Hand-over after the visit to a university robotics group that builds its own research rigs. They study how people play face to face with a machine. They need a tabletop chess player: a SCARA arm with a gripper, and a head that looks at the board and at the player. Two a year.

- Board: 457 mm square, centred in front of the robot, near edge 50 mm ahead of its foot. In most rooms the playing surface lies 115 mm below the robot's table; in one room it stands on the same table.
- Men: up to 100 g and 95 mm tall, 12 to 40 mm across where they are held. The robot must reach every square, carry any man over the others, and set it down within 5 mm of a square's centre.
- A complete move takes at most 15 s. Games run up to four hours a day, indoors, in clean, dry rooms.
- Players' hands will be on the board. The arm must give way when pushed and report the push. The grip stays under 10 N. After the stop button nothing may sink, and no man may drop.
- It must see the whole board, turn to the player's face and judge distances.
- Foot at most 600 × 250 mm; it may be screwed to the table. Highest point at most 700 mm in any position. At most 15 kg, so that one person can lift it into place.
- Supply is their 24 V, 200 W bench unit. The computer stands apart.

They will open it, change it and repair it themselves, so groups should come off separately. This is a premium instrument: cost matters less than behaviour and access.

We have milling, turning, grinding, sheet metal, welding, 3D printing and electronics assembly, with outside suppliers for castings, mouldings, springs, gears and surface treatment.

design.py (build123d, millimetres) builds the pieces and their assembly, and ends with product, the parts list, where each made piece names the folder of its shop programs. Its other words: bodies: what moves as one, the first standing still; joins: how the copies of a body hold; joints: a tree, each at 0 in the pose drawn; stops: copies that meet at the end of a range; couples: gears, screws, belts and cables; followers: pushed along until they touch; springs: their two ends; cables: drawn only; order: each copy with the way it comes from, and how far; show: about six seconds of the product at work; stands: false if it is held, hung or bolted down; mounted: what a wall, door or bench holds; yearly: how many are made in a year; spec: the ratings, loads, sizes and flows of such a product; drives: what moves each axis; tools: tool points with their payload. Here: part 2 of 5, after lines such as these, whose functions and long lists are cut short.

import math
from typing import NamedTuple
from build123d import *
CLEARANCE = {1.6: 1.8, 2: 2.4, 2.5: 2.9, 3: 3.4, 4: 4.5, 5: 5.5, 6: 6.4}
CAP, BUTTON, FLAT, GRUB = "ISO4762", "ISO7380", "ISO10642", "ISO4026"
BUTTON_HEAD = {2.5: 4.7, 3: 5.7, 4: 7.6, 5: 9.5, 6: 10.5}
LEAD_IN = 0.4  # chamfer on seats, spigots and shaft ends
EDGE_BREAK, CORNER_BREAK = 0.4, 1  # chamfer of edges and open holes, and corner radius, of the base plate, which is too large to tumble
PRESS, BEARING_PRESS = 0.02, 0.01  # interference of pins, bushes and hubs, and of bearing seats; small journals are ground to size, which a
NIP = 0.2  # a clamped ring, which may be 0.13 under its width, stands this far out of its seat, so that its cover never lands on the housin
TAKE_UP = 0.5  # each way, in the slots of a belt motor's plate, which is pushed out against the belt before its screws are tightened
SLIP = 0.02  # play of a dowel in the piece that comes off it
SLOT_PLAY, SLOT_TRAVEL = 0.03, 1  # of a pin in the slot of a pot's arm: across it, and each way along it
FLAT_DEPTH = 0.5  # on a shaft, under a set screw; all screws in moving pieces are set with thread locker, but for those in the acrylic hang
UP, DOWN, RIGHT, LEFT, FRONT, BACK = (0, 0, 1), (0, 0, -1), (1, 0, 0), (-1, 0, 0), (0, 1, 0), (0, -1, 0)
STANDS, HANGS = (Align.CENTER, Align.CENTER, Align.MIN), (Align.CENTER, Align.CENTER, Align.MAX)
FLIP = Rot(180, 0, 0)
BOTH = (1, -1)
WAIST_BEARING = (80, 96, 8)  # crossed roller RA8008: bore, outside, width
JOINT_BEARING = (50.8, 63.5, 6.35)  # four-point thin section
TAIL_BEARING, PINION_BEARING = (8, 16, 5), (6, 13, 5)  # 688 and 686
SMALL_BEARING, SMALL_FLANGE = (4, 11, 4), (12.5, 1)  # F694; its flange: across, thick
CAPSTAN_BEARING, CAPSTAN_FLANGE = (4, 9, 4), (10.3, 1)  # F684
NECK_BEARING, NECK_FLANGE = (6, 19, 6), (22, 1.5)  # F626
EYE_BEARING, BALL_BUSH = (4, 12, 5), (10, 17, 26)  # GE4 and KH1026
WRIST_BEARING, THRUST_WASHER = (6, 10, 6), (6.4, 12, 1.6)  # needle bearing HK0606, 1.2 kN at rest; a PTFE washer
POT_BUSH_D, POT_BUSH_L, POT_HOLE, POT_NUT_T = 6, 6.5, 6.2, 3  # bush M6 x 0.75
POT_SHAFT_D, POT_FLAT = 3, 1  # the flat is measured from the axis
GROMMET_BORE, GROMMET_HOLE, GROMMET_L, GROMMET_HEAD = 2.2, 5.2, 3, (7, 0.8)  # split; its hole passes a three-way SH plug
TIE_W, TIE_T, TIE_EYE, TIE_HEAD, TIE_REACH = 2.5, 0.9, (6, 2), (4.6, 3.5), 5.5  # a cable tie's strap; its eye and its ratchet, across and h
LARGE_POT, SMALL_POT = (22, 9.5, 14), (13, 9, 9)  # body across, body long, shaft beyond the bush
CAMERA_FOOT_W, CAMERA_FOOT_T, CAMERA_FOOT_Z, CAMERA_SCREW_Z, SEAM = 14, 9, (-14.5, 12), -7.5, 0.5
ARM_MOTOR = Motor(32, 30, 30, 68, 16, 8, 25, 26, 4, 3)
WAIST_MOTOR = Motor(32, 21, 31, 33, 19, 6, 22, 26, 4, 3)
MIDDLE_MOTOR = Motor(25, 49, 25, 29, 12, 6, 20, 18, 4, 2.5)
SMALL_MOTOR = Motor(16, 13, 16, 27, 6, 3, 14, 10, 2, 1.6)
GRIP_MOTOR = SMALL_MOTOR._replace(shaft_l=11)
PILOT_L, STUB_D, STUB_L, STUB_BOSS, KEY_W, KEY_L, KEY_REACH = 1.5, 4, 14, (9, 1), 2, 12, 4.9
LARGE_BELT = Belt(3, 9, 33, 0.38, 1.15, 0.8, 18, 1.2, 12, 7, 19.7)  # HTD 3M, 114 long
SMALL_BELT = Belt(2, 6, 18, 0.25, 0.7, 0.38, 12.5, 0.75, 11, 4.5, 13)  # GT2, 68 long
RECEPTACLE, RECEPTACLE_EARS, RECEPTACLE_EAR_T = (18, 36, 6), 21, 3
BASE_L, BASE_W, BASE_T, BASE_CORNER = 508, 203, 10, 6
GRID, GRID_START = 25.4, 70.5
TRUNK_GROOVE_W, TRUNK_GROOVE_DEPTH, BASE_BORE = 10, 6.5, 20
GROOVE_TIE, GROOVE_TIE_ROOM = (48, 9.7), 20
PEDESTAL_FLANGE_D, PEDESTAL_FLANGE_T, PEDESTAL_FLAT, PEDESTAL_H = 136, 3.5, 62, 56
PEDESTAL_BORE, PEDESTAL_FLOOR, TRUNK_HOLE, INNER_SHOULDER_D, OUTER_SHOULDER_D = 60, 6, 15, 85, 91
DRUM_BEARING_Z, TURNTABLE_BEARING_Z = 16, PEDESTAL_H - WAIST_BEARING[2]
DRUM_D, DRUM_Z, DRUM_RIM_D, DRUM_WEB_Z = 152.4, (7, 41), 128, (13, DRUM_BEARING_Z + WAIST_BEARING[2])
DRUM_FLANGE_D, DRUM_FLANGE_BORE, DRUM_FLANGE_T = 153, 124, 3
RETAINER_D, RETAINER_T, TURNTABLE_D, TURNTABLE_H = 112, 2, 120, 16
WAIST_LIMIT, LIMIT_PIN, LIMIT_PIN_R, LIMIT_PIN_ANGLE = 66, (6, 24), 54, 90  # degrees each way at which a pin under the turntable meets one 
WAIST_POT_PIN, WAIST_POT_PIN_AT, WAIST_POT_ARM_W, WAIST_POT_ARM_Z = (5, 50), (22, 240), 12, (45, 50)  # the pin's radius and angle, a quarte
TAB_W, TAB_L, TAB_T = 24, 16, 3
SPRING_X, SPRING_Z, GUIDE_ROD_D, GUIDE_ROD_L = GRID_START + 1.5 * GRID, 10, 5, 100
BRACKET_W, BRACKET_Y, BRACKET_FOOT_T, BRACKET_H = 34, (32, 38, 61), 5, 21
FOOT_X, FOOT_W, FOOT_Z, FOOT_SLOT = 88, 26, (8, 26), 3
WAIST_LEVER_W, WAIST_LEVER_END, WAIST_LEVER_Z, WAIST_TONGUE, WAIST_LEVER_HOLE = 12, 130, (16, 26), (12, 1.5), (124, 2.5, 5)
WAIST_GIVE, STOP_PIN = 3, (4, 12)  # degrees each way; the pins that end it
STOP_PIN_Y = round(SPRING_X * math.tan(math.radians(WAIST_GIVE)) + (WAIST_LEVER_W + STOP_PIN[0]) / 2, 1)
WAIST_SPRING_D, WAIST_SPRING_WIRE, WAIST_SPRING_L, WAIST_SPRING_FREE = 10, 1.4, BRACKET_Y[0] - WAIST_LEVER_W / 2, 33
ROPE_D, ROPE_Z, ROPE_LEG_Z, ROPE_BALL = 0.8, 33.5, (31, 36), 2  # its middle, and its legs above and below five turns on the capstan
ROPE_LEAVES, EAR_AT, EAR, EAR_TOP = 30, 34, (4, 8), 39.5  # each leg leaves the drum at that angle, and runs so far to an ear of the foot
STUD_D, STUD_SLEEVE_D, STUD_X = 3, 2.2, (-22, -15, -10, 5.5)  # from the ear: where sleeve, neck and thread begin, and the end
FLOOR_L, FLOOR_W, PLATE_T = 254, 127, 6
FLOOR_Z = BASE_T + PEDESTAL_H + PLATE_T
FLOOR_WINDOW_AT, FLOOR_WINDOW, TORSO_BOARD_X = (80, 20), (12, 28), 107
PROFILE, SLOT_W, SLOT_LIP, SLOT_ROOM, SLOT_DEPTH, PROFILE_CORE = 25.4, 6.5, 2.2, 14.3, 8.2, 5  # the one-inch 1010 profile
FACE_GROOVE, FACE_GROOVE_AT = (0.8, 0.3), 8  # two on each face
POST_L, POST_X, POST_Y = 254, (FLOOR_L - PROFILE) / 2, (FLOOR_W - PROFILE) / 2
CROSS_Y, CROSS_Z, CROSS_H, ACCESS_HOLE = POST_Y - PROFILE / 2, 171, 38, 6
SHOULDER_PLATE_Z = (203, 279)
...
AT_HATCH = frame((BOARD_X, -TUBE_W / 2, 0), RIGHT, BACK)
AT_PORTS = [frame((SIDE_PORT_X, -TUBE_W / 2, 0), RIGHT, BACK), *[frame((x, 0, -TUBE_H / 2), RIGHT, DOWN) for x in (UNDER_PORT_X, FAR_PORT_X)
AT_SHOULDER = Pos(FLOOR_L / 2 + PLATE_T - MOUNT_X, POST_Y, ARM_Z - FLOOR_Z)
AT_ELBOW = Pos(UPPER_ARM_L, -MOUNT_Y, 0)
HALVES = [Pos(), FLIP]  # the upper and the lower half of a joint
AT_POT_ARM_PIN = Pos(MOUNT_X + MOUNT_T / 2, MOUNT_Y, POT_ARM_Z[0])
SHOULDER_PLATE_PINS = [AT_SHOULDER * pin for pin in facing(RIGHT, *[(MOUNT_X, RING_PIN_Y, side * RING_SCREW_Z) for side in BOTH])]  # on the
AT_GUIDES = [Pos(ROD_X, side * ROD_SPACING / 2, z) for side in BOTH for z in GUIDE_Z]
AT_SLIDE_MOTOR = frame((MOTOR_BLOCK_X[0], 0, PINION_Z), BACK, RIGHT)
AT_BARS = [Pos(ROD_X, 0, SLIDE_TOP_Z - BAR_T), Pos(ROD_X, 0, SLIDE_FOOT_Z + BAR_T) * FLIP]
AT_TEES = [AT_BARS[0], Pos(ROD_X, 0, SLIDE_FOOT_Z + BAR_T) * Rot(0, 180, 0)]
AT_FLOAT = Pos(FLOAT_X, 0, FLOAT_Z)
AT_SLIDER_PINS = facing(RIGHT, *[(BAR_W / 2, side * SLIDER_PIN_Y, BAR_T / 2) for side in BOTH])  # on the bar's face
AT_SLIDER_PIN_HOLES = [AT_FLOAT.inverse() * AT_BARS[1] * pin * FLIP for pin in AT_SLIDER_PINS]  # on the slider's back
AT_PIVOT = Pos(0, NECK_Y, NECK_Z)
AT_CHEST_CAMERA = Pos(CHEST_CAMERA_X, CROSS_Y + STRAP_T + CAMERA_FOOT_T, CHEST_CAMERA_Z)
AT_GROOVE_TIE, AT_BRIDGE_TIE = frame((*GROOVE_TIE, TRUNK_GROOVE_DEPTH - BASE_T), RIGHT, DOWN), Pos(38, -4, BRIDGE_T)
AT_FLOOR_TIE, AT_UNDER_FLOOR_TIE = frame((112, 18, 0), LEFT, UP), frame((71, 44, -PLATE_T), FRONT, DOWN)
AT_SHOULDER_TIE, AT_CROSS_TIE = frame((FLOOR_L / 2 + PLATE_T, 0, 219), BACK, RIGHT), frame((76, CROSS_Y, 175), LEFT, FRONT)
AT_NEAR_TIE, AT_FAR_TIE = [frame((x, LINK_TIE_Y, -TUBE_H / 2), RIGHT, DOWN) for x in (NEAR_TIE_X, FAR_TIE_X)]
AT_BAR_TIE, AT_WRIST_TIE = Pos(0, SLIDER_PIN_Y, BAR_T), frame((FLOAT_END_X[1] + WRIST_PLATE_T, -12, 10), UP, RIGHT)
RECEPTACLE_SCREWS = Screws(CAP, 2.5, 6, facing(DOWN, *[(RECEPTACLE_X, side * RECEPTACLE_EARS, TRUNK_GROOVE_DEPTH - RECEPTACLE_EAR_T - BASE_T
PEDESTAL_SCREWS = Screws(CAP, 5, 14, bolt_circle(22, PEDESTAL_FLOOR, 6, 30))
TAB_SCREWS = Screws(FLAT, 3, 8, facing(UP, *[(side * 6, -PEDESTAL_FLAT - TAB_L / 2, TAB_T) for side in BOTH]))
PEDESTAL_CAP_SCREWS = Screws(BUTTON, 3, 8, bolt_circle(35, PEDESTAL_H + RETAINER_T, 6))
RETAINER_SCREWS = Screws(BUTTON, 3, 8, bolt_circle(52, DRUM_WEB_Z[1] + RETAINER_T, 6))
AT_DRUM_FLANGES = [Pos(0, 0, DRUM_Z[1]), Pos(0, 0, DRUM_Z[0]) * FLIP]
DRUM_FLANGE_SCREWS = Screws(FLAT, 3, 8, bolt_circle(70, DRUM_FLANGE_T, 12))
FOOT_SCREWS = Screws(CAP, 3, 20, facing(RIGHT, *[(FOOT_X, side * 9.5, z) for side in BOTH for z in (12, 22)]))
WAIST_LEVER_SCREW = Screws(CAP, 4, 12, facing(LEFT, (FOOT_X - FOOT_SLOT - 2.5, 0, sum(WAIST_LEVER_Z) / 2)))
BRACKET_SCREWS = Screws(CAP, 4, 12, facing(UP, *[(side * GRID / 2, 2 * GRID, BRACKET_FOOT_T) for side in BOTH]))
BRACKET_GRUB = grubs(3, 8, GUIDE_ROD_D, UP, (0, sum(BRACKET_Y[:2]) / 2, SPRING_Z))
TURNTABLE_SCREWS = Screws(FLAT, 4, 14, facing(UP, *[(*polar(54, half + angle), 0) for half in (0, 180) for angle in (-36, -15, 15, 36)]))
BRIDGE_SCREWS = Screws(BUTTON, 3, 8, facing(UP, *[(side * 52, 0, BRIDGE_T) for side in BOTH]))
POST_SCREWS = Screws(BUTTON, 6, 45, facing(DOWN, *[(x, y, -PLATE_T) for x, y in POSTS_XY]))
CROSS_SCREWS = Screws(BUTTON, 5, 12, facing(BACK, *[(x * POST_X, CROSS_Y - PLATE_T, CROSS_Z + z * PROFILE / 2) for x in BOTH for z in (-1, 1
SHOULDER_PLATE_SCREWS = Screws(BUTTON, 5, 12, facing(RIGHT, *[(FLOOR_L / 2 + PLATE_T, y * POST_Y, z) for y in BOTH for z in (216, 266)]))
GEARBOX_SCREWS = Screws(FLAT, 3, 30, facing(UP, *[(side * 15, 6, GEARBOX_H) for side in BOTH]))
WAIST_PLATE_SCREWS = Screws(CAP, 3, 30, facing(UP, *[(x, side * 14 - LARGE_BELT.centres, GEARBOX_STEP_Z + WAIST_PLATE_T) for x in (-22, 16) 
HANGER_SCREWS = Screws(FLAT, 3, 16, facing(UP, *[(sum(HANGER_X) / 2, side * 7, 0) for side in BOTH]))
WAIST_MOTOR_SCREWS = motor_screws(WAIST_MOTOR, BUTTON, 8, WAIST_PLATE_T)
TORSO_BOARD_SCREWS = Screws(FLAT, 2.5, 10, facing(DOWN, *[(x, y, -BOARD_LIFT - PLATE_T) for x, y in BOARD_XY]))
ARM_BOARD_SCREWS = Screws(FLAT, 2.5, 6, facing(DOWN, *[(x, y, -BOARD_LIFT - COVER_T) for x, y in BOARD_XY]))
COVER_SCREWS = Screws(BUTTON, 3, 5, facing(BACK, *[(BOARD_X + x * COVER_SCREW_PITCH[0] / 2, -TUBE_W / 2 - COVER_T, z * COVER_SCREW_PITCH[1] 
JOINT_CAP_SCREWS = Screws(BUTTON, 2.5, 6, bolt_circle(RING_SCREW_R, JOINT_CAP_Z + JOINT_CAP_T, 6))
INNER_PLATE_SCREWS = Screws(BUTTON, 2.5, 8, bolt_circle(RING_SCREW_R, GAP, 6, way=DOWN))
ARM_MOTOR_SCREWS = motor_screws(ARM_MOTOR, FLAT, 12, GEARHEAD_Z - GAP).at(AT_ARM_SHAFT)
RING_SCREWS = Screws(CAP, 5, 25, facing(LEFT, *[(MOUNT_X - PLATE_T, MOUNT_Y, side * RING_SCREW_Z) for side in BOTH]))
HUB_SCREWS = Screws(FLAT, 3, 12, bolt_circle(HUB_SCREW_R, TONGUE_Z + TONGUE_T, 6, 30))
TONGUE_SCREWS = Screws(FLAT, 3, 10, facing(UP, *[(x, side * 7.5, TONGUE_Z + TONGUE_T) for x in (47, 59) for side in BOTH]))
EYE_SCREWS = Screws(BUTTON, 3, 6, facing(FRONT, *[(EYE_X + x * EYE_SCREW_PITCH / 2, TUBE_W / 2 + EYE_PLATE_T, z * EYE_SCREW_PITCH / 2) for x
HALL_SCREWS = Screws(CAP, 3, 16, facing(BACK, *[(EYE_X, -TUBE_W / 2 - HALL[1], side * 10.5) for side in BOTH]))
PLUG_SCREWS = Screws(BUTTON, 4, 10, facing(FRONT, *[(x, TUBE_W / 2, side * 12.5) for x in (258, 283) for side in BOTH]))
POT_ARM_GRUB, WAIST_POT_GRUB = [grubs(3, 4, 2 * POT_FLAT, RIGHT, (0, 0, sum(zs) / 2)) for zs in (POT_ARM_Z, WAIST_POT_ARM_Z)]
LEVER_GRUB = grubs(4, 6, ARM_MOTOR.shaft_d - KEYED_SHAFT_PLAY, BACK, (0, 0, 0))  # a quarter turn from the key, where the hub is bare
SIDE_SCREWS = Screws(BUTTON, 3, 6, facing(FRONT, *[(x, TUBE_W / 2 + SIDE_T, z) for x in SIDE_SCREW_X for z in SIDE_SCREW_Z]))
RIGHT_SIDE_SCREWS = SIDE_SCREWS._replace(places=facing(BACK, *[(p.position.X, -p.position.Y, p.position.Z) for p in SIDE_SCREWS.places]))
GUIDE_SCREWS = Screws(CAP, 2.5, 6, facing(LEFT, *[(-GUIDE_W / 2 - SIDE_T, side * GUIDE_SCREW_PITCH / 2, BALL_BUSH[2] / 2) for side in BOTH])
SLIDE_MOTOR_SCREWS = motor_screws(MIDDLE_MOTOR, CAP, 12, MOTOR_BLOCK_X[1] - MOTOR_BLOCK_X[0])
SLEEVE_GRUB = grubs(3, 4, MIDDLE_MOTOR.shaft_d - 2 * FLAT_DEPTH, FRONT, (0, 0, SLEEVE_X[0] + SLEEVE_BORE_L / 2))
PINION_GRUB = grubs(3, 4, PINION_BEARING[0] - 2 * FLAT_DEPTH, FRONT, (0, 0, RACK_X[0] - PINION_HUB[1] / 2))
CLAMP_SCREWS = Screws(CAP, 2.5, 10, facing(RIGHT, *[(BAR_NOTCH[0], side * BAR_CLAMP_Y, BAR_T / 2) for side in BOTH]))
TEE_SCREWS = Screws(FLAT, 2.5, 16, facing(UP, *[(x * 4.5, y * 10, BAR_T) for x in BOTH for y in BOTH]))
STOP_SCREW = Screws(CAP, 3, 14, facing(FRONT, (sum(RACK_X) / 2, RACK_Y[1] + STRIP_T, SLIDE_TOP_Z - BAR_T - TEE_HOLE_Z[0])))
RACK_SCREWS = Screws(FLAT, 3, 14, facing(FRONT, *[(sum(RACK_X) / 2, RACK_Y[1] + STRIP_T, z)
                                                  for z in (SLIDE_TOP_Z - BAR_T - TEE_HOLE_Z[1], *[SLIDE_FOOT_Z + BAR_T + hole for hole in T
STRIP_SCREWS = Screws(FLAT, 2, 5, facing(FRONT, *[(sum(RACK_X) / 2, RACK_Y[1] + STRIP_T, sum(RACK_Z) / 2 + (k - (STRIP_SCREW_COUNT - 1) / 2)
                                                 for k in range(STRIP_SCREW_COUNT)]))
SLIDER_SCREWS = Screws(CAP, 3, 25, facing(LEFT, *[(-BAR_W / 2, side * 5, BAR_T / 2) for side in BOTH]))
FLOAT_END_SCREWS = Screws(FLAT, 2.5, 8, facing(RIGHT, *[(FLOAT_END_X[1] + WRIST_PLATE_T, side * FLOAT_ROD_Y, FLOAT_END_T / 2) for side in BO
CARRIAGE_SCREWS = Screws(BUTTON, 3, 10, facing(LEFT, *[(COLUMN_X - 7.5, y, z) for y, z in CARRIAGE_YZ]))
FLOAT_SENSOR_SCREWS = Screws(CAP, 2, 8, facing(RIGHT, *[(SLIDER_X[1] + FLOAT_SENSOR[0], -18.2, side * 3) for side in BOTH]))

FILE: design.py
GRIP_MOTOR_SCREWS = motor_screws(GRIP_MOTOR, CAP, 6, FRAME_FLOOR_T)
OVER_FLAT, OVER_WRIST_FLAT = [bearing[0] - 2 * FLAT_DEPTH for bearing in (SMALL_BEARING, WRIST_BEARING)]  # of a module's shaft
POT_GRUB = grubs(3, 5, 2 * POT_FLAT, RIGHT, (0, 0, COUPLING_SCREW_Z[0]))
SHAFT_GRUB, WRIST_SHAFT_GRUB = [grubs(3, 4, d, RIGHT, (0, 0, COUPLING_SCREW_Z[1])) for d in (OVER_FLAT, OVER_WRIST_FLAT)]
LARGE_PULLEY_GRUB = grubs(3, 4, MIDDLE_MOTOR.shaft_d - 2 * FLAT_DEPTH, FRONT, (0, 0, LARGE_BELT.hub_l / 2))
SHAFT_PULLEY_GRUB, MOTOR_PULLEY_GRUB = [grubs(3, 4, d, FRONT, (0, 0, SMALL_BELT.hub_l / 2)) for d in (OVER_FLAT, SMALL_MOTOR.shaft_d - 2 * FLAT_DEPTH)]
WRIST_PULLEY_GRUB = grubs(3, 3, OVER_WRIST_FLAT, FRONT, (0, 0, SMALL_BELT.hub_l / 2))
FLANGE_GRUB = grubs(3, 6, OVER_WRIST_FLAT, LEFT, (0, 0, FLANGE_Z - OUTPUT_SCREW_Z))
FLANGE_SCREWS = Screws(FLAT, 2.5, 6, bolt_circle(FLANGE_SCREW_R, FLANGE_T, 8, 22.5))
FRAME_SCREWS = Screws(FLAT, 3, 10, facing(UP, *[(0, side * 10.5, 0) for side in BOTH]))
CAM_GRUB = grubs(3, 6, GRIP_MOTOR.shaft_d - 2 * FLAT_DEPTH, RIGHT, (0, 0, CAM_T / 2))
FORK_SCREWS = Screws(BUTTON, 3, 12, facing(BACK, *[(x * 6.3, FORK_BACK - PLATE_T, z * 9.5) for x in BOTH for z in BOTH]))
NECK_POT_SCREWS = Screws(BUTTON, 3, 10, facing(BACK, *[(-50, FORK_BACK - PLATE_T, z * 6) for z in BOTH]))
NECK_PLATE_SCREWS = Screws(BUTTON, 4, 10, facing(LEFT, *[(-FORK_X[1] - NECK_PLATE_T, FORK_BACK + 6, z * 6.5) for z in BOTH]))
NECK_MOTOR_SCREWS = motor_screws(MIDDLE_MOTOR, BUTTON, 8, NECK_PLATE_T)
BEAM_SCREWS = Screws(BUTTON, 2.5, 6, facing(FRONT, *[(x * 3.2, BEAM_FRONT, z * 6) for x in BOTH for z in BOTH]))
NECK_POT_GRUB = grubs(2, 2, 2 * POT_FLAT, FRONT, (NECK_SHAFT_X[0] + 4, 0, 0))
LINK_GRUBS = grubs(3, 4, OVER_FLAT, RIGHT, (0, 0, OUTPUT_SCREW_Z), (0, 0, TILT_Z))
EYE_CAMERA_SCREW, CHEST_CAMERA_SCREW = [Screws(BUTTON, 3, length, facing(BACK, (0, -CAMERA_FOOT_T - wall, CAMERA_SCREW_Z))) for length, wall in ((8, HEAD_T), (10, STRAP_T))]
STRAP_SCREWS = Screws(FLAT, 2.5, 8, facing(FRONT, *[(0, -CAMERA_FOOT_T, z) for z in (20, 32)]))
TIE_SCREW = Screws(BUTTON, 2.5, 5, [Pos(0, 0, TIE_EYE[1])])


# ================================================================ base and waist
def make_base_plate():
    with BuildPart() as plate:
        block(about(BASE_L), about(BASE_W), (-BASE_T, 0))
        chamfer(plate.edges().filter_by(Axis.Z).sort_by_distance((BASE_L, -BASE_W, 0))[0], BASE_CORNER)
        fillet(plate.edges().filter_by(Axis.Z), CORNER_BREAK)
        chamfer([edge for face in plate.faces().filter_by(Axis.Z) for edge in face.edges()], EDGE_BREAK)
        grid = [(x * (GRID_START + k * GRID), y * row * GRID, 0) for x in BOTH for y in BOTH for row in (1, 2) for k in range(2 - row, 4)]
        bore(facing(UP, *grid), BRACKET_SCREWS.d, BASE_T, EDGE_BREAK)
        bore([Pos()], BASE_BORE, BASE_T)
        tapped(PEDESTAL_SCREWS, PEDESTAL_FLOOR + BASE_T)
        tapped(TAB_SCREWS, TAB_T + BASE_T)
        bore(facing(UP, *[(SPRING_X, side * STOP_PIN_Y, 0) for side in BOTH]), STOP_PIN[0] - PRESS, BASE_T)
        with BuildSketch(Plane.XY.offset(-BASE_T)) as way:  # the trunk's groove, and pockets for the receptacle and the trunk's tie
            Rectangle(BASE_L / 2, TRUNK_GROOVE_W, align=(Align.MIN, Align.CENTER))
            with Locations((BASE_L / 2, 0)):
                RectangleRounded(2 * RECEPTACLE[0] + 10, 2 * RECEPTACLE_EARS + 12, 5)
            with Locations((GROOVE_TIE[0], GROOVE_TIE[1] / 2 - 1)):
                RectangleRounded(GROOVE_TIE_ROOM, GROOVE_TIE_ROOM, 5)
        extrude(amount=TRUNK_GROOVE_DEPTH, mode=Mode.SUBTRACT)
        tapped(RECEPTACLE_SCREWS, BASE_T)
        tapped(TIE_SCREW.at(AT_GROOVE_TIE), BASE_T)
    return plate.part


def make_pedestal():
    seat, shoulder, spigot, top = WAIST_BEARING[0] + BEARING_PRESS, DRUM_BEARING_Z, BASE_BORE - 0.1, PEDESTAL_H - 2 * NIP  # two rings lie under its cap
    with BuildPart() as pedestal:
        revolve(section((TRUNK_HOLE, -2), (spigot, -2), (spigot, 0), (PEDESTAL_FLANGE_D, 0), (PEDESTAL_FLANGE_D, PEDESTAL_FLANGE_T), (INNER_SHOULDER_D, PEDESTAL_FLANGE_T),
                        (INNER_SHOULDER_D, shoulder), (seat, shoulder), (seat, top), (PEDESTAL_BORE, top), (PEDESTAL_BORE, PEDESTAL_FLOOR),
                        (TRUNK_HOLE, PEDESTAL_FLOOR)), Axis.Z)
        block(about(PEDESTAL_FLANGE_D), (-PEDESTAL_FLANGE_D, -PEDESTAL_FLAT), (0, PEDESTAL_FLANGE_T), Mode.SUBTRACT)  # the flat that the key tab clocks
        clearance(PEDESTAL_SCREWS)
        tapped(PEDESTAL_CAP_SCREWS)
        bore([AT_WAIST_POT_PIN], WAIST_POT_PIN[0] - PRESS, WAIST_POT_ARM_Z[1])
    return pedestal.part


def make_key_tab():
    with BuildPart() as tab:
        with BuildSketch():
            with Locations((0, -PEDESTAL_FLAT - TAB_L / 2)):
                RectangleRounded(TAB_W, TAB_L - 0.2, 1)
        extrude(amount=TAB_T)
        clearance(TAB_SCREWS)
    return tab.part


def make_bearing_spacer():
    return sleeve(WAIST_BEARING[0] + 0.2, INNER_SHOULDER_D, DRUM_WEB_Z[1], TURNTABLE_BEARING_Z)


def make_pedestal_cap():  # clamps both inner rings, and leaves the whole bore to the cables
    with BuildPart() as cap:
        with BuildSketch(Plane.XY.offset(PEDESTAL_H)):
            Circle(INNER_SHOULDER_D / 2)
            Circle(PEDESTAL_BORE / 2, mode=Mode.SUBTRACT)
        extrude(amount=RETAINER_T)
        clearance(PEDESTAL_CAP_SCREWS)
    return cap.part


def pot_arm_features(width, zs, pin_at, pin, grub):
    """An arm that hangs on a pot's shaft alone. A fixed pin in its slot keeps it from turning, and lets it follow the shaft wherever that lies."""
    (low, high), (x, y, _) = zs, pin_at.position
    with BuildSketch(Plane.XY.offset(low)) as outline:
        SlotCenterPoint((x / 2, y / 2), (0, 0), width)
    extrude(outline.sketch, high - low)
    bore([Pos(0, 0, high)], POT_SHAFT_D + 0.03, high - low, 0.3)
    slots([Pos(x, y, high)], pin[0] + SLOT_PLAY, (x, y), high - low, SLOT_TRAVEL)
    grub_holes(grub, POT_FLAT)


def make_waist_pot_arm():
    with BuildPart() as arm:
        pot_arm_features(WAIST_POT_ARM_W, WAIST_POT_ARM_Z, AT_WAIST_POT_PIN, WAIST_POT_PIN, WAIST_POT_GRUB)
    return arm.part


def make_drum():
    (low, high), under, over, seat, shoulder = DRUM_Z, DRUM_WEB_Z[0], DRUM_WEB_Z[1] - NIP, WAIST_BEARING[1] - BEARING_PRESS, DRUM_BEARING_Z
    with BuildPart() as drum:
        revolve(section((DRUM_RIM_D, low), (DRUM_D, low), (DRUM_D, high), (DRUM_RIM_D, high), (DRUM_RIM_D, over), (seat, over), (seat, shoulder),
                        (OUTER_SHOULDER_D, shoulder), (OUTER_SHOULDER_D, under), (DRUM_RIM_D, under)), Axis.Z)
        tapped(RETAINER_SCREWS, RETAINER_T + NIP + over - under)
        tapped(DRUM_FLANGE_SCREWS.at(*AT_DRUM_FLANGES))
        tapped(FOOT_SCREWS)
        bore([pin * FLIP for pin in AT_DRUM_PINS], LIMIT_PIN[0] - PRESS, over - under, LEAD_IN)
    return drum.part


def make_drum_flange():
    with BuildPart() as flange:
        Cylinder(DRUM_FLANGE_D / 2, DRUM_FLANGE_T, align=STANDS)
        Hole(DRUM_FLANGE_BORE / 2)
        clearance(DRUM_FLANGE_SCREWS)
    return flange.part


def make_retainer():
    with BuildPart() as ring:
        with BuildSketch(Plane.XY.offset(DRUM_WEB_Z[1])):
            Circle(RETAINER_D / 2)
            Circle(OUTER_SHOULDER_D / 2, mode=Mode.SUBTRACT)
        extrude(amount=RETAINER_T)
        for pin in AT_DRUM_PINS:
            extrude(arch(Plane(pin), (0, 0), LIMIT_PIN[0] / 2 + 0.5, LIMIT_PIN[0], 0), LIMIT_PIN[1], mode=Mode.SUBTRACT)
        clearance(RETAINER_SCREWS)
    return ring.part


def make_turntable():
    low, top, seat, shoulder = PEDESTAL_H - TURNTABLE_H, PEDESTAL_H - NIP, WAIST_BEARING[1] - BEARING_PRESS, TURNTABLE_BEARING_Z
    with BuildPart() as table:
        revolve(section((OUTER_SHOULDER_D, low), (TURNTABLE_D, low), (TURNTABLE_D, top), (seat, top), (seat, shoulder), (OUTER_SHOULDER_D, shoulder)), Axis.Z)
        tapped(TURNTABLE_SCREWS.seen_from(IN_TORSO))
        bore([AT_TURNTABLE_PIN * FLIP], LIMIT_PIN[0] - PRESS, top - low, LEAD_IN)
    return table.part


def make_lever_foot():
    with BuildPart() as foot:
        block((DRUM_D / 2 - 5, FOOT_X), about(FOOT_W), FOOT_Z)
        Cylinder(DRUM_D / 2, FOOT_Z[1], align=STANDS, mode=Mode.SUBTRACT)
        block((FOOT_X - FOOT_SLOT, FOOT_X), about(WAIST_LEVER_W + 0.15), FOOT_Z, Mode.SUBTRACT)
        with BuildSketch(Plane.XY.offset(FOOT_Z[1])):  # the rope's studs are drawn through these ears by their nuts, 5 each, to 70 N
            with Locations(*AT_EARS):
                Rectangle(*EAR)
        extrude(amount=EAR_TOP - FOOT_Z[1])
        bore([stud * Pos(0, 0, EAR[0] / 2) for stud in AT_STUDS], CLEARANCE[STUD_D], EAR[0])
        clearance(FOOT_SCREWS)
        clearance(WAIST_LEVER_SCREW)
        bore([WAIST_LEVER_SCREW.places[0] * Pos(0, 0, 8)], 7.5, 8)
    return foot.part


def make_waist_lever():
    (low, high), (near, far), root = WAIST_LEVER_Z, about(WAIST_TONGUE[0], SPRING_X), FOOT_X - FOOT_SLOT
    with BuildPart() as lever:
        extrude(rounded_outline(Plane.XZ, (root, low), (near, low, 3.5), (near, WAIST_TONGUE[1]), (far, WAIST_TONGUE[1]), (far, low, 3.5), (WAIST_LEVER_END, low, 2),
                                (WAIST_LEVER_END, high, 2), (root, high)), WAIST_LEVER_W / 2, both=True)
        bore(facing(FRONT, (SPRING_X, WAIST_LEVER_W / 2, SPRING_Z)), GUIDE_ROD_D + 1.6, WAIST_LEVER_W)
        tapped(WAIST_LEVER_SCREW)
        bore([Pos(WAIST_LEVER_HOLE[0], 0, high)], *WAIST_LEVER_HOLE[1:])  # a spare hole
    return lever.part


def make_spring_bracket():
    inner, outer, toe = BRACKET_Y
    with BuildPart() as bracket:
        block(about(BRACKET_W), (inner, toe), (0, BRACKET_FOOT_T))
        block(about(BRACKET_W), (inner, outer), (0, BRACKET_H))
        bore(facing(FRONT, (0, outer, SPRING_Z)), GUIDE_ROD_D + 0.2, outer - inner)
        clearance(BRACKET_SCREWS)
        grub_holes(BRACKET_GRUB, 1.5)
    return bracket.part


def make_guide_rod():
    return sleeve(0, GUIDE_ROD_D, *about(GUIDE_ROD_L), edge=0.3)


def coil(outside, wire, length):
    return sleeve(outside - 2 * wire, outside, 0, length, edge=0)


def make_waist_spring():
    return coil(WAIST_SPRING_D, WAIST_SPRING_WIRE, WAIST_SPRING_L)

# ================================================================ torso
def make_floor_plate():
    with BuildPart() as floor:
        with BuildSketch():
            Rectangle(FLOOR_L, FLOOR_W)
            Circle(OUTER_SHOULDER_D / 2, mode=Mode.SUBTRACT)
            with Locations(FLOOR_WINDOW_AT):  # the bus's way to the board underneath
                RectangleRounded(*FLOOR_WINDOW, 4, mode=Mode.SUBTRACT)
        extrude(amount=-PLATE_T)
        bore(facing(DOWN, (CAPSTAN_X, CAPSTAN_Y, -PLATE_T)), NECK_BEARING[1] - BEARING_PRESS, PLATE_T, LEAD_IN)
        for screws in (TURNTABLE_SCREWS, POST_SCREWS, HANGER_SCREWS.at(AT_CAPSTAN), TORSO_BOARD_SCREWS.at(AT_TORSO_BOARD)):
            clearance(screws)
        tapped(BRIDGE_SCREWS, BRIDGE_T + PLATE_T)
        tapped(TIE_SCREW.at(AT_FLOOR_TIE, AT_UNDER_FLOOR_TIE), TIE_EYE[1] + PLATE_T)
        for screws in (GEARBOX_SCREWS, WAIST_PLATE_SCREWS):
            tapped(screws.at(AT_CAPSTAN), GEARBOX_H + PLATE_T)
    return floor.part


def profile_section(plane):
    half, mouth, room, flank = PROFILE / 2, SLOT_W / 2, SLOT_ROOM / 2, (SLOT_ROOM - SLOT_W) / 2
    side = [(half, mouth), (half - SLOT_LIP, mouth), (half - SLOT_LIP, room), (half - SLOT_DEPTH + flank, room), (half - SLOT_DEPTH, mouth)]
    with BuildSketch(plane) as profile:
        RectangleRounded(PROFILE, PROFILE, 1.5)
        with PolarLocations(0, 4):
            Polygon(*side, *[(u, -v) for u, v in reversed(side)], align=None, mode=Mode.SUBTRACT)
            with Locations(*[(half, way * FACE_GROOVE_AT) for way in BOTH]):
                Rectangle(2 * FACE_GROOVE[1], FACE_GROOVE[0], mode=Mode.SUBTRACT)
        Circle(PROFILE_CORE / 2, mode=Mode.SUBTRACT)
    return profile.sketch


POST_THREAD_L = POST_SCREWS.length - PLATE_T - PROFILE + 3


def make_post():
    with BuildPart() as post:
        extrude(profile_section(Plane.XY), POST_L)
        bore([FLIP], POST_SCREWS.d, POST_THREAD_L)
        bore(facing(BACK, *[(0, -PROFILE / 2, z - PROFILE) for z in about(PROFILE, CROSS_Z)]), ACCESS_HOLE, PROFILE)  # the driver's way to the cross plate's screws
    return post.part


def make_rail():
    with BuildPart() as rail:
        extrude(profile_section(Plane.YZ), FLOOR_L / 2, both=True)
        bore(facing(UP, *[(side * POST_X, 0, PROFILE / 2) for side in BOTH]), CLEARANCE[POST_SCREWS.d], PROFILE)
    return rail.part


def make_cross_plate():
    with BuildPart() as plate:
        block(about(FLOOR_L), (CROSS_Y - PLATE_T, CROSS_Y), about(CROSS_H, CROSS_Z))
        for screws in (CROSS_SCREWS, FORK_SCREWS.at(AT_PIVOT), NECK_POT_SCREWS.at(AT_PIVOT)):
            clearance(screws)
        tapped(STRAP_SCREWS.at(AT_CHEST_CAMERA))
        tapped(TIE_SCREW.at(AT_CROSS_TIE))
    return plate.part


def make_shoulder_plate():
    with BuildPart() as plate:
        block((FLOOR_L / 2, FLOOR_L / 2 + PLATE_T), about(FLOOR_W), SHOULDER_PLATE_Z)
        clearance(SHOULDER_PLATE_SCREWS)
        clearance(RING_SCREWS.at(AT_SHOULDER))
        dowel_pair(SHOULDER_PLATE_PINS, SHOULDER_PIN[0], PLATE_T)
        tapped(TIE_SCREW.at(AT_SHOULDER_TIE))
    return plate.part


def make_pot_bridge():
    with BuildPart() as bridge:
        with BuildSketch():
            Circle(BRIDGE_RING[0] / 2)
            Circle(BRIDGE_RING[1] / 2, mode=Mode.SUBTRACT)
            Rectangle(BRIDGE_L, BRIDGE_SPAN, mode=Mode.INTERSECT)
            RectangleRounded(BRIDGE_L, BRIDGE_W, 3)
            Circle(LARGE_POT[0] / 2)
            Circle(POT_HOLE / 2, mode=Mode.SUBTRACT)
        extrude(amount=BRIDGE_T)
        clearance(BRIDGE_SCREWS)
        tapped(TIE_SCREW.at(AT_BRIDGE_TIE))
    return bridge.part


def make_gearbox_block():
    with BuildPart() as box:
        block(GEARBOX_X, GEARBOX_Y, (0, GEARBOX_STEP_Z))
        with BuildSketch():  # the belt's room, open above and wide enough for the belt to pass a pulley's flange
            with Locations((0, -LARGE_BELT.centres / 2)):
                SlotCenterToCenter(LARGE_BELT.centres, GEARBOX_BELT_ROOM, 90)
            with Locations((0, -LARGE_BELT.centres)):
                Circle(GEARBOX_MOTOR_ROOM / 2)
        extrude(amount=GEARBOX_STEP_Z, mode=Mode.SUBTRACT)
        bore(GEARBOX_SCREWS.places, CLEARANCE[GEARBOX_SCREWS.d], GEARBOX_H)
        clearance(WAIST_PLATE_SCREWS)
    return box.part


def make_gearbox_lid():  # it slips over the capstan's top bearing, which takes the rope's pull off the hanger, and lifts off for the belt
    with BuildPart() as lid:
        block(GEARBOX_X, (GEARBOX_STEP_Y, GEARBOX_Y[1]), (GEARBOX_STEP_Z, GEARBOX_H))
        underside = facing(DOWN, (0, 0, GEARBOX_STEP_Z))
        bore(underside, CAPSTAN_BEARING[1] + SLIP, GEARBOX_TOP)
        bore(underside, CAPSTAN_FLANGE[0] + 0.7, CAPSTAN_FLANGE[1] + 0.1, 0.3)
        clearance(GEARBOX_SCREWS)
    return lid.part


def make_waist_motor_plate():
    with BuildPart() as plate:
        block(GEARBOX_X, (GEARBOX_Y[0], GEARBOX_STEP_Y - 2 * TAKE_UP), (GEARBOX_STEP_Z, GEARBOX_STEP_Z + WAIST_PLATE_T))
        bore([AT_WAIST_MOTOR * FLIP], WAIST_MOTOR.pilot_d + 0.2, WAIST_PLATE_T)
        clearance(WAIST_MOTOR_SCREWS.at(AT_WAIST_MOTOR))
        slots(WAIST_PLATE_SCREWS.places, CLEARANCE[WAIST_PLATE_SCREWS.d], FRONT, WAIST_PLATE_T)
    return plate.part


CAPSTAN_FLAT = flat(NECK_BEARING[0], (WAIST_PULLEY_Z - LARGE_BELT.hub_l, WAIST_PULLEY_Z))


def make_capstan():
    top, foot = -PLATE_T - NECK_FLANGE[1], HANGER_Z + HANGER_FOOT_T + CAPSTAN_FLANGE[1]
    thick, thin, neck, end = NECK_BEARING[0], CAPSTAN_BEARING[0], GEARBOX_STEP_Z, GEARBOX_H + 0.5
    with BuildPart() as capstan:
        revolve(section((0, HANGER_Z), (thin, HANGER_Z), (thin, foot), (COLLAR_D, foot), (COLLAR_D, foot + 1), (CAPSTAN_D, foot + 1), (CAPSTAN_D, top - 1), (9, top - 1), (9, top),
                        (thick, top), (thick, neck), (thin, neck), (thin, end), (0, end), edge=0.3), Axis.Z)
        block(*CAPSTAN_FLAT, Mode.SUBTRACT)
        bore(facing(FRONT, (0, CAPSTAN_D / 2, BASE_T + ROPE_Z - FLOOR_Z)), ROPE_BALL + 0.1, ROPE_BALL)  # takes the ball on the rope's middle, so that it cannot slip
    return capstan.part


def make_capstan_hanger():
    with BuildPart() as hanger:
        block(HANGER_X, about(HANGER_W), (HANGER_Z, -PLATE_T))
        with BuildSketch(Plane.XY.offset(HANGER_Z)):
            Polygon((HANGER_X[0], -HANGER_W / 2), (HANGER_X[1] + 6, -HANGER_W / 2), polar(HANGER_NOSE, -70), polar(HANGER_NOSE, 70), (HANGER_X[1] + 6, HANGER_W / 2),
                    (HANGER_X[0], HANGER_W / 2), align=None)
            Circle(HANGER_NOSE)
        extrude(amount=HANGER_FOOT_T)
        fillet(hanger.edges().filter_by(Axis.Y).sort_by_distance((HANGER_X[1], 0, HANGER_Z + HANGER_FOOT_T))[0], 4.5)  # the cutter's radius
        bore([Pos(0, 0, HANGER_Z + HANGER_FOOT_T)], CAPSTAN_BEARING[1] - BEARING_PRESS, HANGER_FOOT_T)
        tapped(HANGER_SCREWS)
    return hanger.part


# ================================================================ shoulder and elbow
def make_joint_ring():
    thick = RING_Z - PLATE_Z
    with BuildPart() as ring:
        with BuildSketch() as outline:
            Circle(RING_D / 2)
            with Locations((TAIL_X / 2, MOUNT_Y)):
                Rectangle(-TAIL_X, TAIL_W)
            fillet(outline.vertices().sort_by_distance((-RING_D / 2 + 3, MOUNT_Y + TAIL_W / 2, 0))[0], 3.5)
        extrude(amount=thick / 2, both=True)
        Hole((JOINT_BEARING[1] - BEARING_PRESS) / 2)
        chamfer(ring.edges().filter_by(GeomType.CIRCLE).filter_by(lambda e: abs(e.radius - JOINT_BEARING[1] / 2) < 0.01), LEAD_IN)
        tapped(JOINT_CAP_SCREWS.at(Pos(0, 0, -RING_SCREW_Z)), JOINT_CAP_T + NIP + thick)
        tapped(RING_SCREWS._replace(places=facing(LEFT, (MOUNT_X - PLATE_T, MOUNT_Y, 0))))
        bore(facing(LEFT, (TAIL_X, RING_PIN_Y, 0)), ELBOW_PIN[0] + SLIP, RING_PIN_DEPTH + 0.5, 0.3)
    return ring.part


def make_inner_plate():
    spigot, hole, shoulder = JOINT_BEARING[1] - 0.06, TAIL_BEARING[1] - BEARING_PRESS, JOINT_BEARING_Z
    with BuildPart() as plate:
        revolve(section((hole, GAP), (INNER_PLATE_D, GAP), (INNER_PLATE_D, PLATE_Z), (spigot, PLATE_Z), (spigot, shoulder), (JOINT_CAP_BORE, shoulder),
                        (JOINT_CAP_BORE, GEARHEAD_Z), (hole, GEARHEAD_Z), edge=0.3), Axis.Z)
        clearance(INNER_PLATE_SCREWS)
        clearance(ARM_MOTOR_SCREWS)
    return plate.part


def make_joint_cap():
    with BuildPart() as cap:
        with BuildSketch(Plane.XY.offset(JOINT_CAP_Z)):
            Circle(JOINT_CAP_D / 2)
            Circle(JOINT_CAP_BORE / 2, mode=Mode.SUBTRACT)
        extrude(amount=JOINT_CAP_T)
        clearance(JOINT_CAP_SCREWS)
    return cap.part


def hub_section(*inside):
    seat, face, spigot = JOINT_BEARING[0] + PRESS, TONGUE_Z, HUB_SPIGOT_D - 0.2
    return section((HUB_BORE, JOINT_BEARING_Z), (seat, JOINT_BEARING_Z), (seat, JOINT_CAP_Z), (HUB_D, JOINT_CAP_Z), (HUB_D, face), (spigot, face), (spigot, face + HUB_SPIGOT_L), *inside, edge=0.3)


def make_motor_hub():
    with BuildPart() as hub:
        revolve(hub_section((HUB_BORE, TONGUE_Z + HUB_SPIGOT_L)), Axis.Z)
        tapped(HUB_SCREWS)
    return hub.part


def make_sensor_hub():  # its floor carries the joint's pot
    face, end = TONGUE_Z, TONGUE_Z + HUB_SPIGOT_L
    with BuildPart() as hub:
        revolve(hub_section((POT_HOLE, end), (POT_HOLE, face), (HUB_BORE, face)), Axis.Z)
        tapped(HUB_SCREWS)
        bore([Pos(POT_LEAD_R, 0, end)], GROMMET_HOLE, HUB_SPIGOT_L)
    return hub.part


def make_tongue():
    half = TUBE_W / 2
    flare = math.degrees(math.atan2(half, TONGUE_NECK) + math.acos(HUB_D / 2 / math.hypot(TONGUE_NECK, half)))
    with BuildPart() as tongue:
        with BuildSketch(Plane.XY.offset(TONGUE_Z)) as outline:
            Polygon(polar(HUB_D / 2, -flare), (TONGUE_NECK, -half), (TONGUE_END, -half), (TONGUE_END, half), (TONGUE_NECK, half), polar(HUB_D / 2, flare), align=None)
            fillet(outline.vertices().group_by(Axis.X)[-1], TONGUE_CORNER)
            Circle(HUB_D / 2)
            Circle(HUB_SPIGOT_D / 2, mode=Mode.SUBTRACT)
        extrude(amount=TONGUE_T)
        clearance(HUB_SCREWS)
        clearance(TONGUE_SCREWS)
    return tongue.part


def mount_features():
    """The block that takes both rings' tails in two notches, and the pot arm's pin in its underside."""
    block((MOUNT_X, MOUNT_X + MOUNT_T), about(MOUNT_W, MOUNT_Y), about(TUBE_H))
    for side in BOTH:
        block((TAIL_X, 0), about(MOUNT_W, MOUNT_Y), about(RING_Z - PLATE_Z + 0.1, side * RING_SCREW_Z), Mode.SUBTRACT)
    x, y, z = AT_POT_ARM_PIN.position
    bore(facing(DOWN, (x, y, -TUBE_H / 2)), POT_ARM_PIN[0] - PRESS, z + POT_ARM_PIN[1] + TUBE_H / 2 + 0.5, 0.3)
    bore(facing(UP, *[(x, y + side * MOUNT_HOLE_PITCH / 2, TUBE_H / 2) for side in BOTH]), *MOUNT_HOLE)  # spare holes


def ring_pin_holes(pin):
    bore(facing(RIGHT, *[(TAIL_X, RING_PIN_Y, side * RING_SCREW_Z) for side in BOTH]), pin[0] - PRESS, pin[1] - RING_PIN_DEPTH + 1.5, 0.3)


def make_shoulder_block():
    with BuildPart() as mount:
        mount_features()
        clearance(RING_SCREWS)
        ring_pin_holes(SHOULDER_PIN)
    return mount.part


def make_elbow_block():
    inside = about(TUBE_W - 2 * TUBE_WALL - PLUG_PLAY, MOUNT_Y)
    with BuildPart() as mount:
        mount_features()
        with BuildSketch(Plane.YZ.offset(MOUNT_X)):  # the plug in the tube
            with Locations((MOUNT_Y, 0)):
                RectangleRounded(inside[1] - inside[0], TUBE_H - 2 * TUBE_WALL - PLUG_PLAY, PLUG_CORNER)
        extrude(amount=-PLUG_SPIGOT_L)
        block((MOUNT_X - PLUG_L, MOUNT_X), inside, about(PLUG_CHEEK_H))
        with BuildSketch():
            with Locations((MOUNT_X - PLUG_SPIGOT_L - PLUG_L / 2, MOUNT_Y)):
                RectangleRounded(PLUG_L, PLUG_GAP, 3.5)
        extrude(amount=TUBE_H / 2, both=True, mode=Mode.SUBTRACT)
        clearance(RING_SCREWS)
        bore([place * Pos(0, 0, 6) for place in RING_SCREWS.places], 9, 6)
        ring_pin_holes(ELBOW_PIN)
        tapped(PLUG_SCREWS.at(*HALVES).seen_from(AT_ELBOW), TUBE_W / 2)
    return mount.part


def make_spring_lever():
    (rear, front), (lip, wall, outside), heel = CLAMP_X, GUARD_Y, LEVER_WEB_END[1]
    with BuildPart() as lever:
        with BuildSketch():
            Circle(LEVER_HUB_D / 2)
            SlotCenterPoint(Vector(LEVER_WEB_END) / 2, (0, 0), LEVER_WEB_W)
            Polygon((rear, heel), (front, heel), (front, lip), (LEVER_END, LEVER_STOP_Y), (LEVER_END, outside), (rear + outside - wall, outside), (rear, wall), align=None)
            SlotCenterPoint((FINGER_KNEE / 2, FINGER_Y / 2), (0, 0), FINGER_W)
            with Locations(((FINGER_KNEE + LEVER_END) / 2, FINGER_Y)):
                Rectangle(LEVER_END - FINGER_KNEE, FINGER_W)
            offset(amount=2.2)  # out and in again leaves the cutter's radius in the inside corners
            offset(amount=-2.2)
        extrude(amount=LEVER_T / 2, both=True)
        Cylinder(LEVER_HUB_D / 2 - 1, KEY_L)
        with BuildSketch(Plane.XY.offset(-LEVER_T / 2)):  # the room in which the rod bends
            with Locations((front, wall)):
                RectangleRounded(2 * LEVER_END, wall - lip + 3, 2.2, align=(Align.MIN, Align.MAX))
        extrude(amount=LEVER_T - GUARD_LIP, mode=Mode.SUBTRACT)
        bore([Pos(0, 0, KEY_L / 2)], ARM_MOTOR.shaft_d, KEY_L, LEAD_IN)
        block((0, KEY_REACH + 0.1), about(KEY_W + 0.02), about(KEY_L), Mode.SUBTRACT)
        bore(facing(LEFT, (rear, ROD_Y, 0)), ROD_SHANK_D - PRESS, front - rear + 1, 0.3)
        bore(facing(RIGHT, (LEVER_END, FINGER_Y, 0)), LEVER_MAGNET[0] + 0.1, LEVER_MAGNET_SEAT)
        grub_holes(LEVER_GRUB, 1.2, outside=6)
    return lever.part


ROD_OUTLINE = [(ROD_SHANK_D, CLAMP_X[0]), (ROD_SHANK_D, CLAMP_X[1]), *ROD_TAPER, (ROD_D, ROD_END)]


def make_spring_rod():
    with BuildPart() as rod:
        revolve(section((0, CLAMP_X[0]), *ROD_OUTLINE, (0, ROD_END), edge=0), Axis.Z)
        chamfer(rod.edges().group_by(Axis.Z)[-1], 0.3)
    return rod.part


def make_eye_bracket():
    face = TUBE_W / 2
    with BuildPart() as bracket:
        with BuildSketch(Plane.XZ.offset(-face)):
            with Locations((EYE_X, 0)):
                RectangleRounded(*EYE_PLATE, 4)
        extrude(amount=-EYE_PLATE_T)
        with Locations(*facing(FRONT, (EYE_X, face + EYE_PLATE_T, 0))):
            Cylinder(EYE_PAD[0] / 2, EYE_PAD[1], align=STANDS)
        with BuildSketch(Plane.YZ.offset(EYE_X)):
            with Locations((ROD_Y, 0)):
                Circle(EYE_BOSS_R)
                Rectangle(ROD_Y - face, 2 * EYE_BOSS_R, align=(Align.MAX, Align.CENTER))
        extrude(amount=EYE_BOSS_L / 2, both=True)
        bore(facing(RIGHT, (EYE_X + EYE_BOSS_L / 2, ROD_Y, 0)), EYE_BEARING[1] - PRESS, EYE_BOSS_L, 0.3)
        clearance(EYE_SCREWS)
    return bracket.part


def make_pot_arm():
    with BuildPart() as arm:
        pot_arm_features(POT_ARM_W, POT_ARM_Z, AT_POT_ARM_PIN, POT_ARM_PIN, POT_ARM_GRUB)
        block((2 * MOUNT_X, MOUNT_X + SLOT_TRAVEL / 2), about(RING_D), POT_ARM_Z, Mode.SUBTRACT)  # clear of the shoulder's plate
    return arm.part


def port(place, size=PORT):
    """A slot along the tube, through one wall."""
    with BuildSketch(Plane(place)) as slot:
        RectangleRounded(*size)
    extrude(slot.sketch, -TUBE_WALL, mode=Mode.SUBTRACT)


LAND_END = TONGUE_END + 0.5
LAND = [(TUBE_START, TONGUE_Z - LEAD_IN), (TUBE_START + LEAD_IN, TONGUE_Z), (LAND_END, TONGUE_Z), (LAND_END, TUBE_H / 2), (TUBE_START, TUBE_H / 2)]


def link_features(end):
    """The tube, with what both links have in common."""
    block((TUBE_START, end), about(TUBE_W), about(TUBE_H))
    block((TUBE_START, end), about(TUBE_W - 2 * TUBE_WALL), about(TUBE_H - 2 * TUBE_WALL), Mode.SUBTRACT)
    with BuildSketch(Plane.XZ) as lands:  # with a lead-in for the tongues
        for side in BOTH:
            Polygon(*[(x, side * z) for x, z in LAND[::side]], align=None)
    extrude(lands.sketch, TUBE_W / 2, both=True, mode=Mode.SUBTRACT)
    tapped(TONGUE_SCREWS.at(*HALVES), TONGUE_T + TUBE_WALL)
    tapped(EYE_SCREWS, EYE_PLATE_T + TUBE_WALL)
    tapped(HALL_SCREWS, HALL[1] + TUBE_WALL)
    tapped(COVER_SCREWS, COVER_T + TUBE_WALL)
    tapped(TIE_SCREW.at(AT_NEAR_TIE, AT_FAR_TIE), TIE_EYE[1] + TUBE_WALL)
    bore(facing(BACK, (EYE_X + 8, -TUBE_W / 2, 0)), 8.5, TUBE_WALL)  # the Hall sensor's lead
    port(AT_HATCH, HATCH)
    for place in AT_PORTS:
        port(place)


def make_upper_arm_tube():
    with BuildPart() as tube:
        link_features(UPPER_ARM_L + MOUNT_X)
        port(Pos(CABLE_SLOT_X, 0, TUBE_H / 2), CABLE_SLOT)
        clearance(PLUG_SCREWS.at(*HALVES))
    return tube.part


def make_forearm_tube():
    with BuildPart() as tube:
        link_features(FOREARM_END)
        for screws in (SIDE_SCREWS, RIGHT_SIDE_SCREWS):
            tapped(screws, SIDE_T + TUBE_WALL)
    return tube.part


def make_board_cover():  # carries the link's board, which comes out with it
    with BuildPart() as cover:
        with BuildSketch(Plane(AT_HATCH)):
            RectangleRounded(*COVER)
        extrude(amount=COVER_T)
        clearance(COVER_SCREWS)
        clearance(ARM_BOARD_SCREWS.at(AT_ARM_BOARD))
    return cover.part


# ================================================================ slide
def side_plate(side):
    (rear, front), (low, high), face = SIDE_X, SIDE_Z, side * TUBE_W / 2
    with BuildPart() as plate:
        extrude(rounded_outline(Plane.XZ.offset(-face), (front, low), (front, high), (front - 9, high), (rear, 40, 5), (rear, -16, 18), (front - 9, low)), SIDE_T, (0, side, 0))
        block((front - SIDE_T, front), (face, side * SIDE_FLANGE_Y), SIDE_Z)
        bore(facing((0, side, 0), (SIDE_HOLE[0], face + side * SIDE_T, SIDE_HOLE[1])), SIDE_HOLE[2], SIDE_T)
        clearance(SIDE_SCREWS if side > 0 else RIGHT_SIDE_SCREWS)
        clearance(GUIDE_SCREWS.at(*AT_GUIDES))
    return plate.part


def make_left_side_plate():
    return side_plate(1)


def make_right_side_plate():
    return side_plate(-1)


def arch(plane, centre, radius, reach, toward):
    """A round nose about the centre, whose straight flanks run that far toward an angle."""
    with BuildSketch(plane) as outline:
        with Locations(Location(centre, toward)):
            Circle(radius)
            Rectangle(reach, 2 * radius, align=(Align.MIN, Align.CENTER))
    return outline.sketch


def make_guide_block():
    with BuildPart() as guide:
        extrude(arch(Plane.XY, (0, 0), GUIDE_W / 2, GUIDE_W / 2, 180), BALL_BUSH[2])
        bore([Pos(0, 0, BALL_BUSH[2])], BALL_BUSH[1] - PRESS, BALL_BUSH[2], LEAD_IN)
        tapped(GUIDE_SCREWS)
    return guide.part


def drive_block(xs, seat):
    """A block that stands on the forearm between the side plates, with a seat on the pinion's axis."""
    extrude(arch(Plane.YZ.offset(xs[0]), (0, PINION_Z), TUBE_W / 2, PINION_Z - TUBE_H / 2, -90), xs[1] - xs[0])
    bore(facing(LEFT, (xs[0], 0, PINION_Z)), seat, xs[1] - xs[0], LEAD_IN)
    tapped(SIDE_SCREWS)
    tapped(RIGHT_SIDE_SCREWS)


def make_motor_block():
    with BuildPart() as mount:
        drive_block(MOTOR_BLOCK_X, MIDDLE_MOTOR.pilot_d + 0.1)
        clearance(SLIDE_MOTOR_SCREWS.at(AT_SLIDE_MOTOR))
    return mount.part


def make_bearing_block():
    with BuildPart() as mount:
        drive_block(BEARING_BLOCK_X, PINION_BEARING[1] - BEARING_PRESS)
    return mount.part


PINION_BEARING_X = sum(BEARING_BLOCK_X) / 2 - PINION_BEARING[2] / 2
PINION_FLAT = flat(PINION_BEARING[0], (RACK_X[0] - PINION_HUB[1], RACK_X[0]))


def make_pinion_shaft():
    (near, far), journal, socket = SLEEVE_X, PINION_BEARING[0], MIDDLE_MOTOR.shaft_d + 0.02
    with BuildPart() as shaft:
        revolve(section((0, near), (SLEEVE_D, near), (SLEEVE_D, far), (journal + 2, far), (journal + 2, PINION_BEARING_X), (journal, PINION_BEARING_X), (journal, RACK_X[1]),
                        (0, RACK_X[1]), edge=0.3), Axis.Z)
        bore(facing(DOWN, (0, 0, near)), socket, SLEEVE_BORE_L, 0.3)
        grub_holes(SLEEVE_GRUB)
        block(*PINION_FLAT, Mode.SUBTRACT)
    return shaft.part


def make_pinion():
    pressure, root, tip = math.radians(20), PITCH_Y - 1.25 * GEAR_MODULE, PITCH_Y + GEAR_MODULE
    base = PITCH_Y * math.cos(pressure)

    def flank(radius, side):  # a point of the involute
        angle = math.acos(min(base / radius, 1))
        half = (math.pi * GEAR_MODULE / 2 - BACKLASH) / (2 * PITCH_Y) + math.tan(pressure) - pressure - math.tan(angle) + angle
        return polar(radius, side * math.degrees(half))

    with BuildSketch() as tooth:
        with BuildLine():
            for side in BOTH:
                Line(flank(root - 0.2, side), flank(base, side))
                ThreePointArc(flank(base, side), flank((base + tip) / 2, side), flank(tip, side))
            ThreePointArc(flank(tip, 1), (tip, 0), flank(tip, -1))
            Line(flank(root - 0.2, 1), flank(root - 0.2, -1))
        make_face()
    with BuildPart() as pinion:
        with BuildSketch(Plane.XY.offset(RACK_X[0])):
            Circle(root)
            with PolarLocations(0, PINION_TEETH):
                add(tooth.sketch)
        extrude(amount=RACK_X[1] - RACK_X[0])
        with Locations((0, 0, RACK_X[0])):
            Cylinder(PINION_HUB[0] / 2, PINION_HUB[1], align=HANGS)
        bore(facing(DOWN, (0, 0, RACK_X[0] - PINION_HUB[1])), PINION_BEARING[0] + 0.02, RACK_X[1] - RACK_X[0] + PINION_HUB[1], 0.3)
        grub_holes(PINION_GRUB)
    return pinion.part

def make_rack():
    pitch, slope, root = math.pi * GEAR_MODULE, math.tan(math.radians(20)), PITCH_Y + 1.25 * GEAR_MODULE
    half = [(y, (pitch / 2 + BACKLASH) / 2 - (y - PITCH_Y) * slope) for y in (RACK_Y[0], root)]
    with BuildPart() as rack:
        block(RACK_X, RACK_Y, RACK_Z)
        with BuildSketch(Plane.YZ.offset(RACK_X[0])):
            with Locations(*[(0, PINION_Z + k * pitch) for k in RACK_GAPS]):
                Polygon(*[(y, -z) for y, z in half], *reversed(half), align=None)
        extrude(amount=RACK_X[1] - RACK_X[0], mode=Mode.SUBTRACT)
        for screw in (STOP_SCREW, RACK_SCREWS):
            bore(screw.places, CLEARANCE[screw.d], screw.length)
        tapped(STRIP_SCREWS)
    return rack.part


def make_rack_strip():
    with BuildPart() as strip:
        block(RACK_X, (RACK_Y[1], RACK_Y[1] + STRIP_T), RACK_Z)
        for screws in (STOP_SCREW, RACK_SCREWS, STRIP_SCREWS):
            clearance(screws)
    return strip.part


def make_rack_tee():
    with BuildPart() as tee:
        block(about(BAR_W), about(TEE_L), (-TEE_T, 0))
        block(about(BAR_W), (RACK_Y[0] - TEE_LEG_T, RACK_Y[0]), (-TEE_H, 0))
        tapped(TEE_SCREWS, BAR_T + TEE_T)
        for place in AT_TEES:  # it fits either end of the rack
            for screws in (STOP_SCREW, RACK_SCREWS):
                tapped(screws.seen_from(place), RACK_Y[1] + STRIP_T)
    return tee.part


def make_end_bar():
    with BuildPart() as bar:
        with BuildSketch():
            SlotOverall(BAR_L, BAR_W, 90)
        extrude(amount=BAR_T)
        bore(facing(DOWN, *[(0, side * ROD_SPACING / 2, 0) for side in BOTH]), BALL_BUSH[0], BAR_T, LEAD_IN)
        for side in BOTH:
            block(about(BAR_SLIT), (side * BAR_SLIT_END, side * BAR_L), (0, BAR_T), Mode.SUBTRACT)
            block((BAR_NOTCH[0], BAR_W), (side * BAR_NOTCH[1], side * BAR_L), (0, BAR_T), Mode.SUBTRACT)
        clearance(CLAMP_SCREWS, BAR_NOTCH[0])
        tapped(CLAMP_SCREWS, BAR_W)
        clearance(TEE_SCREWS)
        clearance(SLIDER_SCREWS)
        bore(AT_SLIDER_PINS, WRIST_PIN[0] - PRESS, WRIST_PIN[1] / 2 + 0.5)
        tapped(TIE_SCREW.at(AT_BAR_TIE))
    return bar.part


# ================================================================ wrist
FLOAT_RODS_XY = [(0, side * FLOAT_ROD_Y) for side in BOTH]


def make_float_slider():  # the carriage on its column guides the float; the rods pass its lugs freely, and only keep the springs straight
    back = SLIDER_X[0]
    with BuildPart() as slider:
        block(SLIDER_X, about(SLIDER_W), about(SLIDER_LUG_H))
        block((back, COLUMN_X), about(SLIDER_W), about(SLIDER_H))
        block((back, COLUMN_X), about(COLUMN_W), about(COLUMN_H))
        block((COLUMN_X, SLIDER_X[1]), about(COLUMN_W), about(SLIDER_H), Mode.SUBTRACT)
        for side in BOTH:  # the springs' seats
            with BuildSketch(Plane.XY.offset(side * SLIDER_LUG_H / 2)):
                with Locations(*[(back + SLIDER_BACK_T, way * (COLUMN_W + SLIDER_W) / 2) for way in BOTH]):
                    RectangleRounded(SLIDER_W, SLIDER_W, 3.5, align=(Align.MIN, Align.CENTER))
            extrude(amount=side * SLIDER_H, mode=Mode.SUBTRACT)
        bore([Pos(x, y, SLIDER_LUG_H / 2) for x, y in FLOAT_RODS_XY], FLOAT_ROD[0] + 0.5, SLIDER_LUG_H)
        dowel_pair(AT_SLIDER_PIN_HOLES, WRIST_PIN[0], WRIST_PIN_DEPTH)
        tapped(SLIDER_SCREWS.at(AT_BARS[1]).seen_from(AT_FLOAT), BAR_W + COLUMN_X - back)
        clearance(CARRIAGE_SCREWS)
        bore([seat * FLIP for seat in CARRIAGE_SCREWS.places], BUTTON_HEAD[CARRIAGE_SCREWS.d] + 0.5, SLIDER_BACK_T)
        tapped(FLOAT_SENSOR_SCREWS)
    return slider.part


def make_float_end():
    with BuildPart() as end:
        extrude(rounded_outline(Plane.XY, (FLOAT_END_X[0], -FLOAT_W / 2, 4), (FLOAT_END_X[1], -FLOAT_W / 2), (FLOAT_END_X[1], FLOAT_W / 2), (FLOAT_END_X[0], FLOAT_W / 2, 4)), FLOAT_END_T)
        bore(facing(DOWN, *[(x, y, 0) for x, y in FLOAT_RODS_XY]), FLOAT_ROD[0] - PRESS, FLOAT_END_T, 0.3)
        tapped(FLOAT_END_SCREWS)
    return end.part


def make_float_spring():
    return coil(FLOAT_SPRING_D, FLOAT_SPRING_WIRE, FLOAT_SPRING_L)
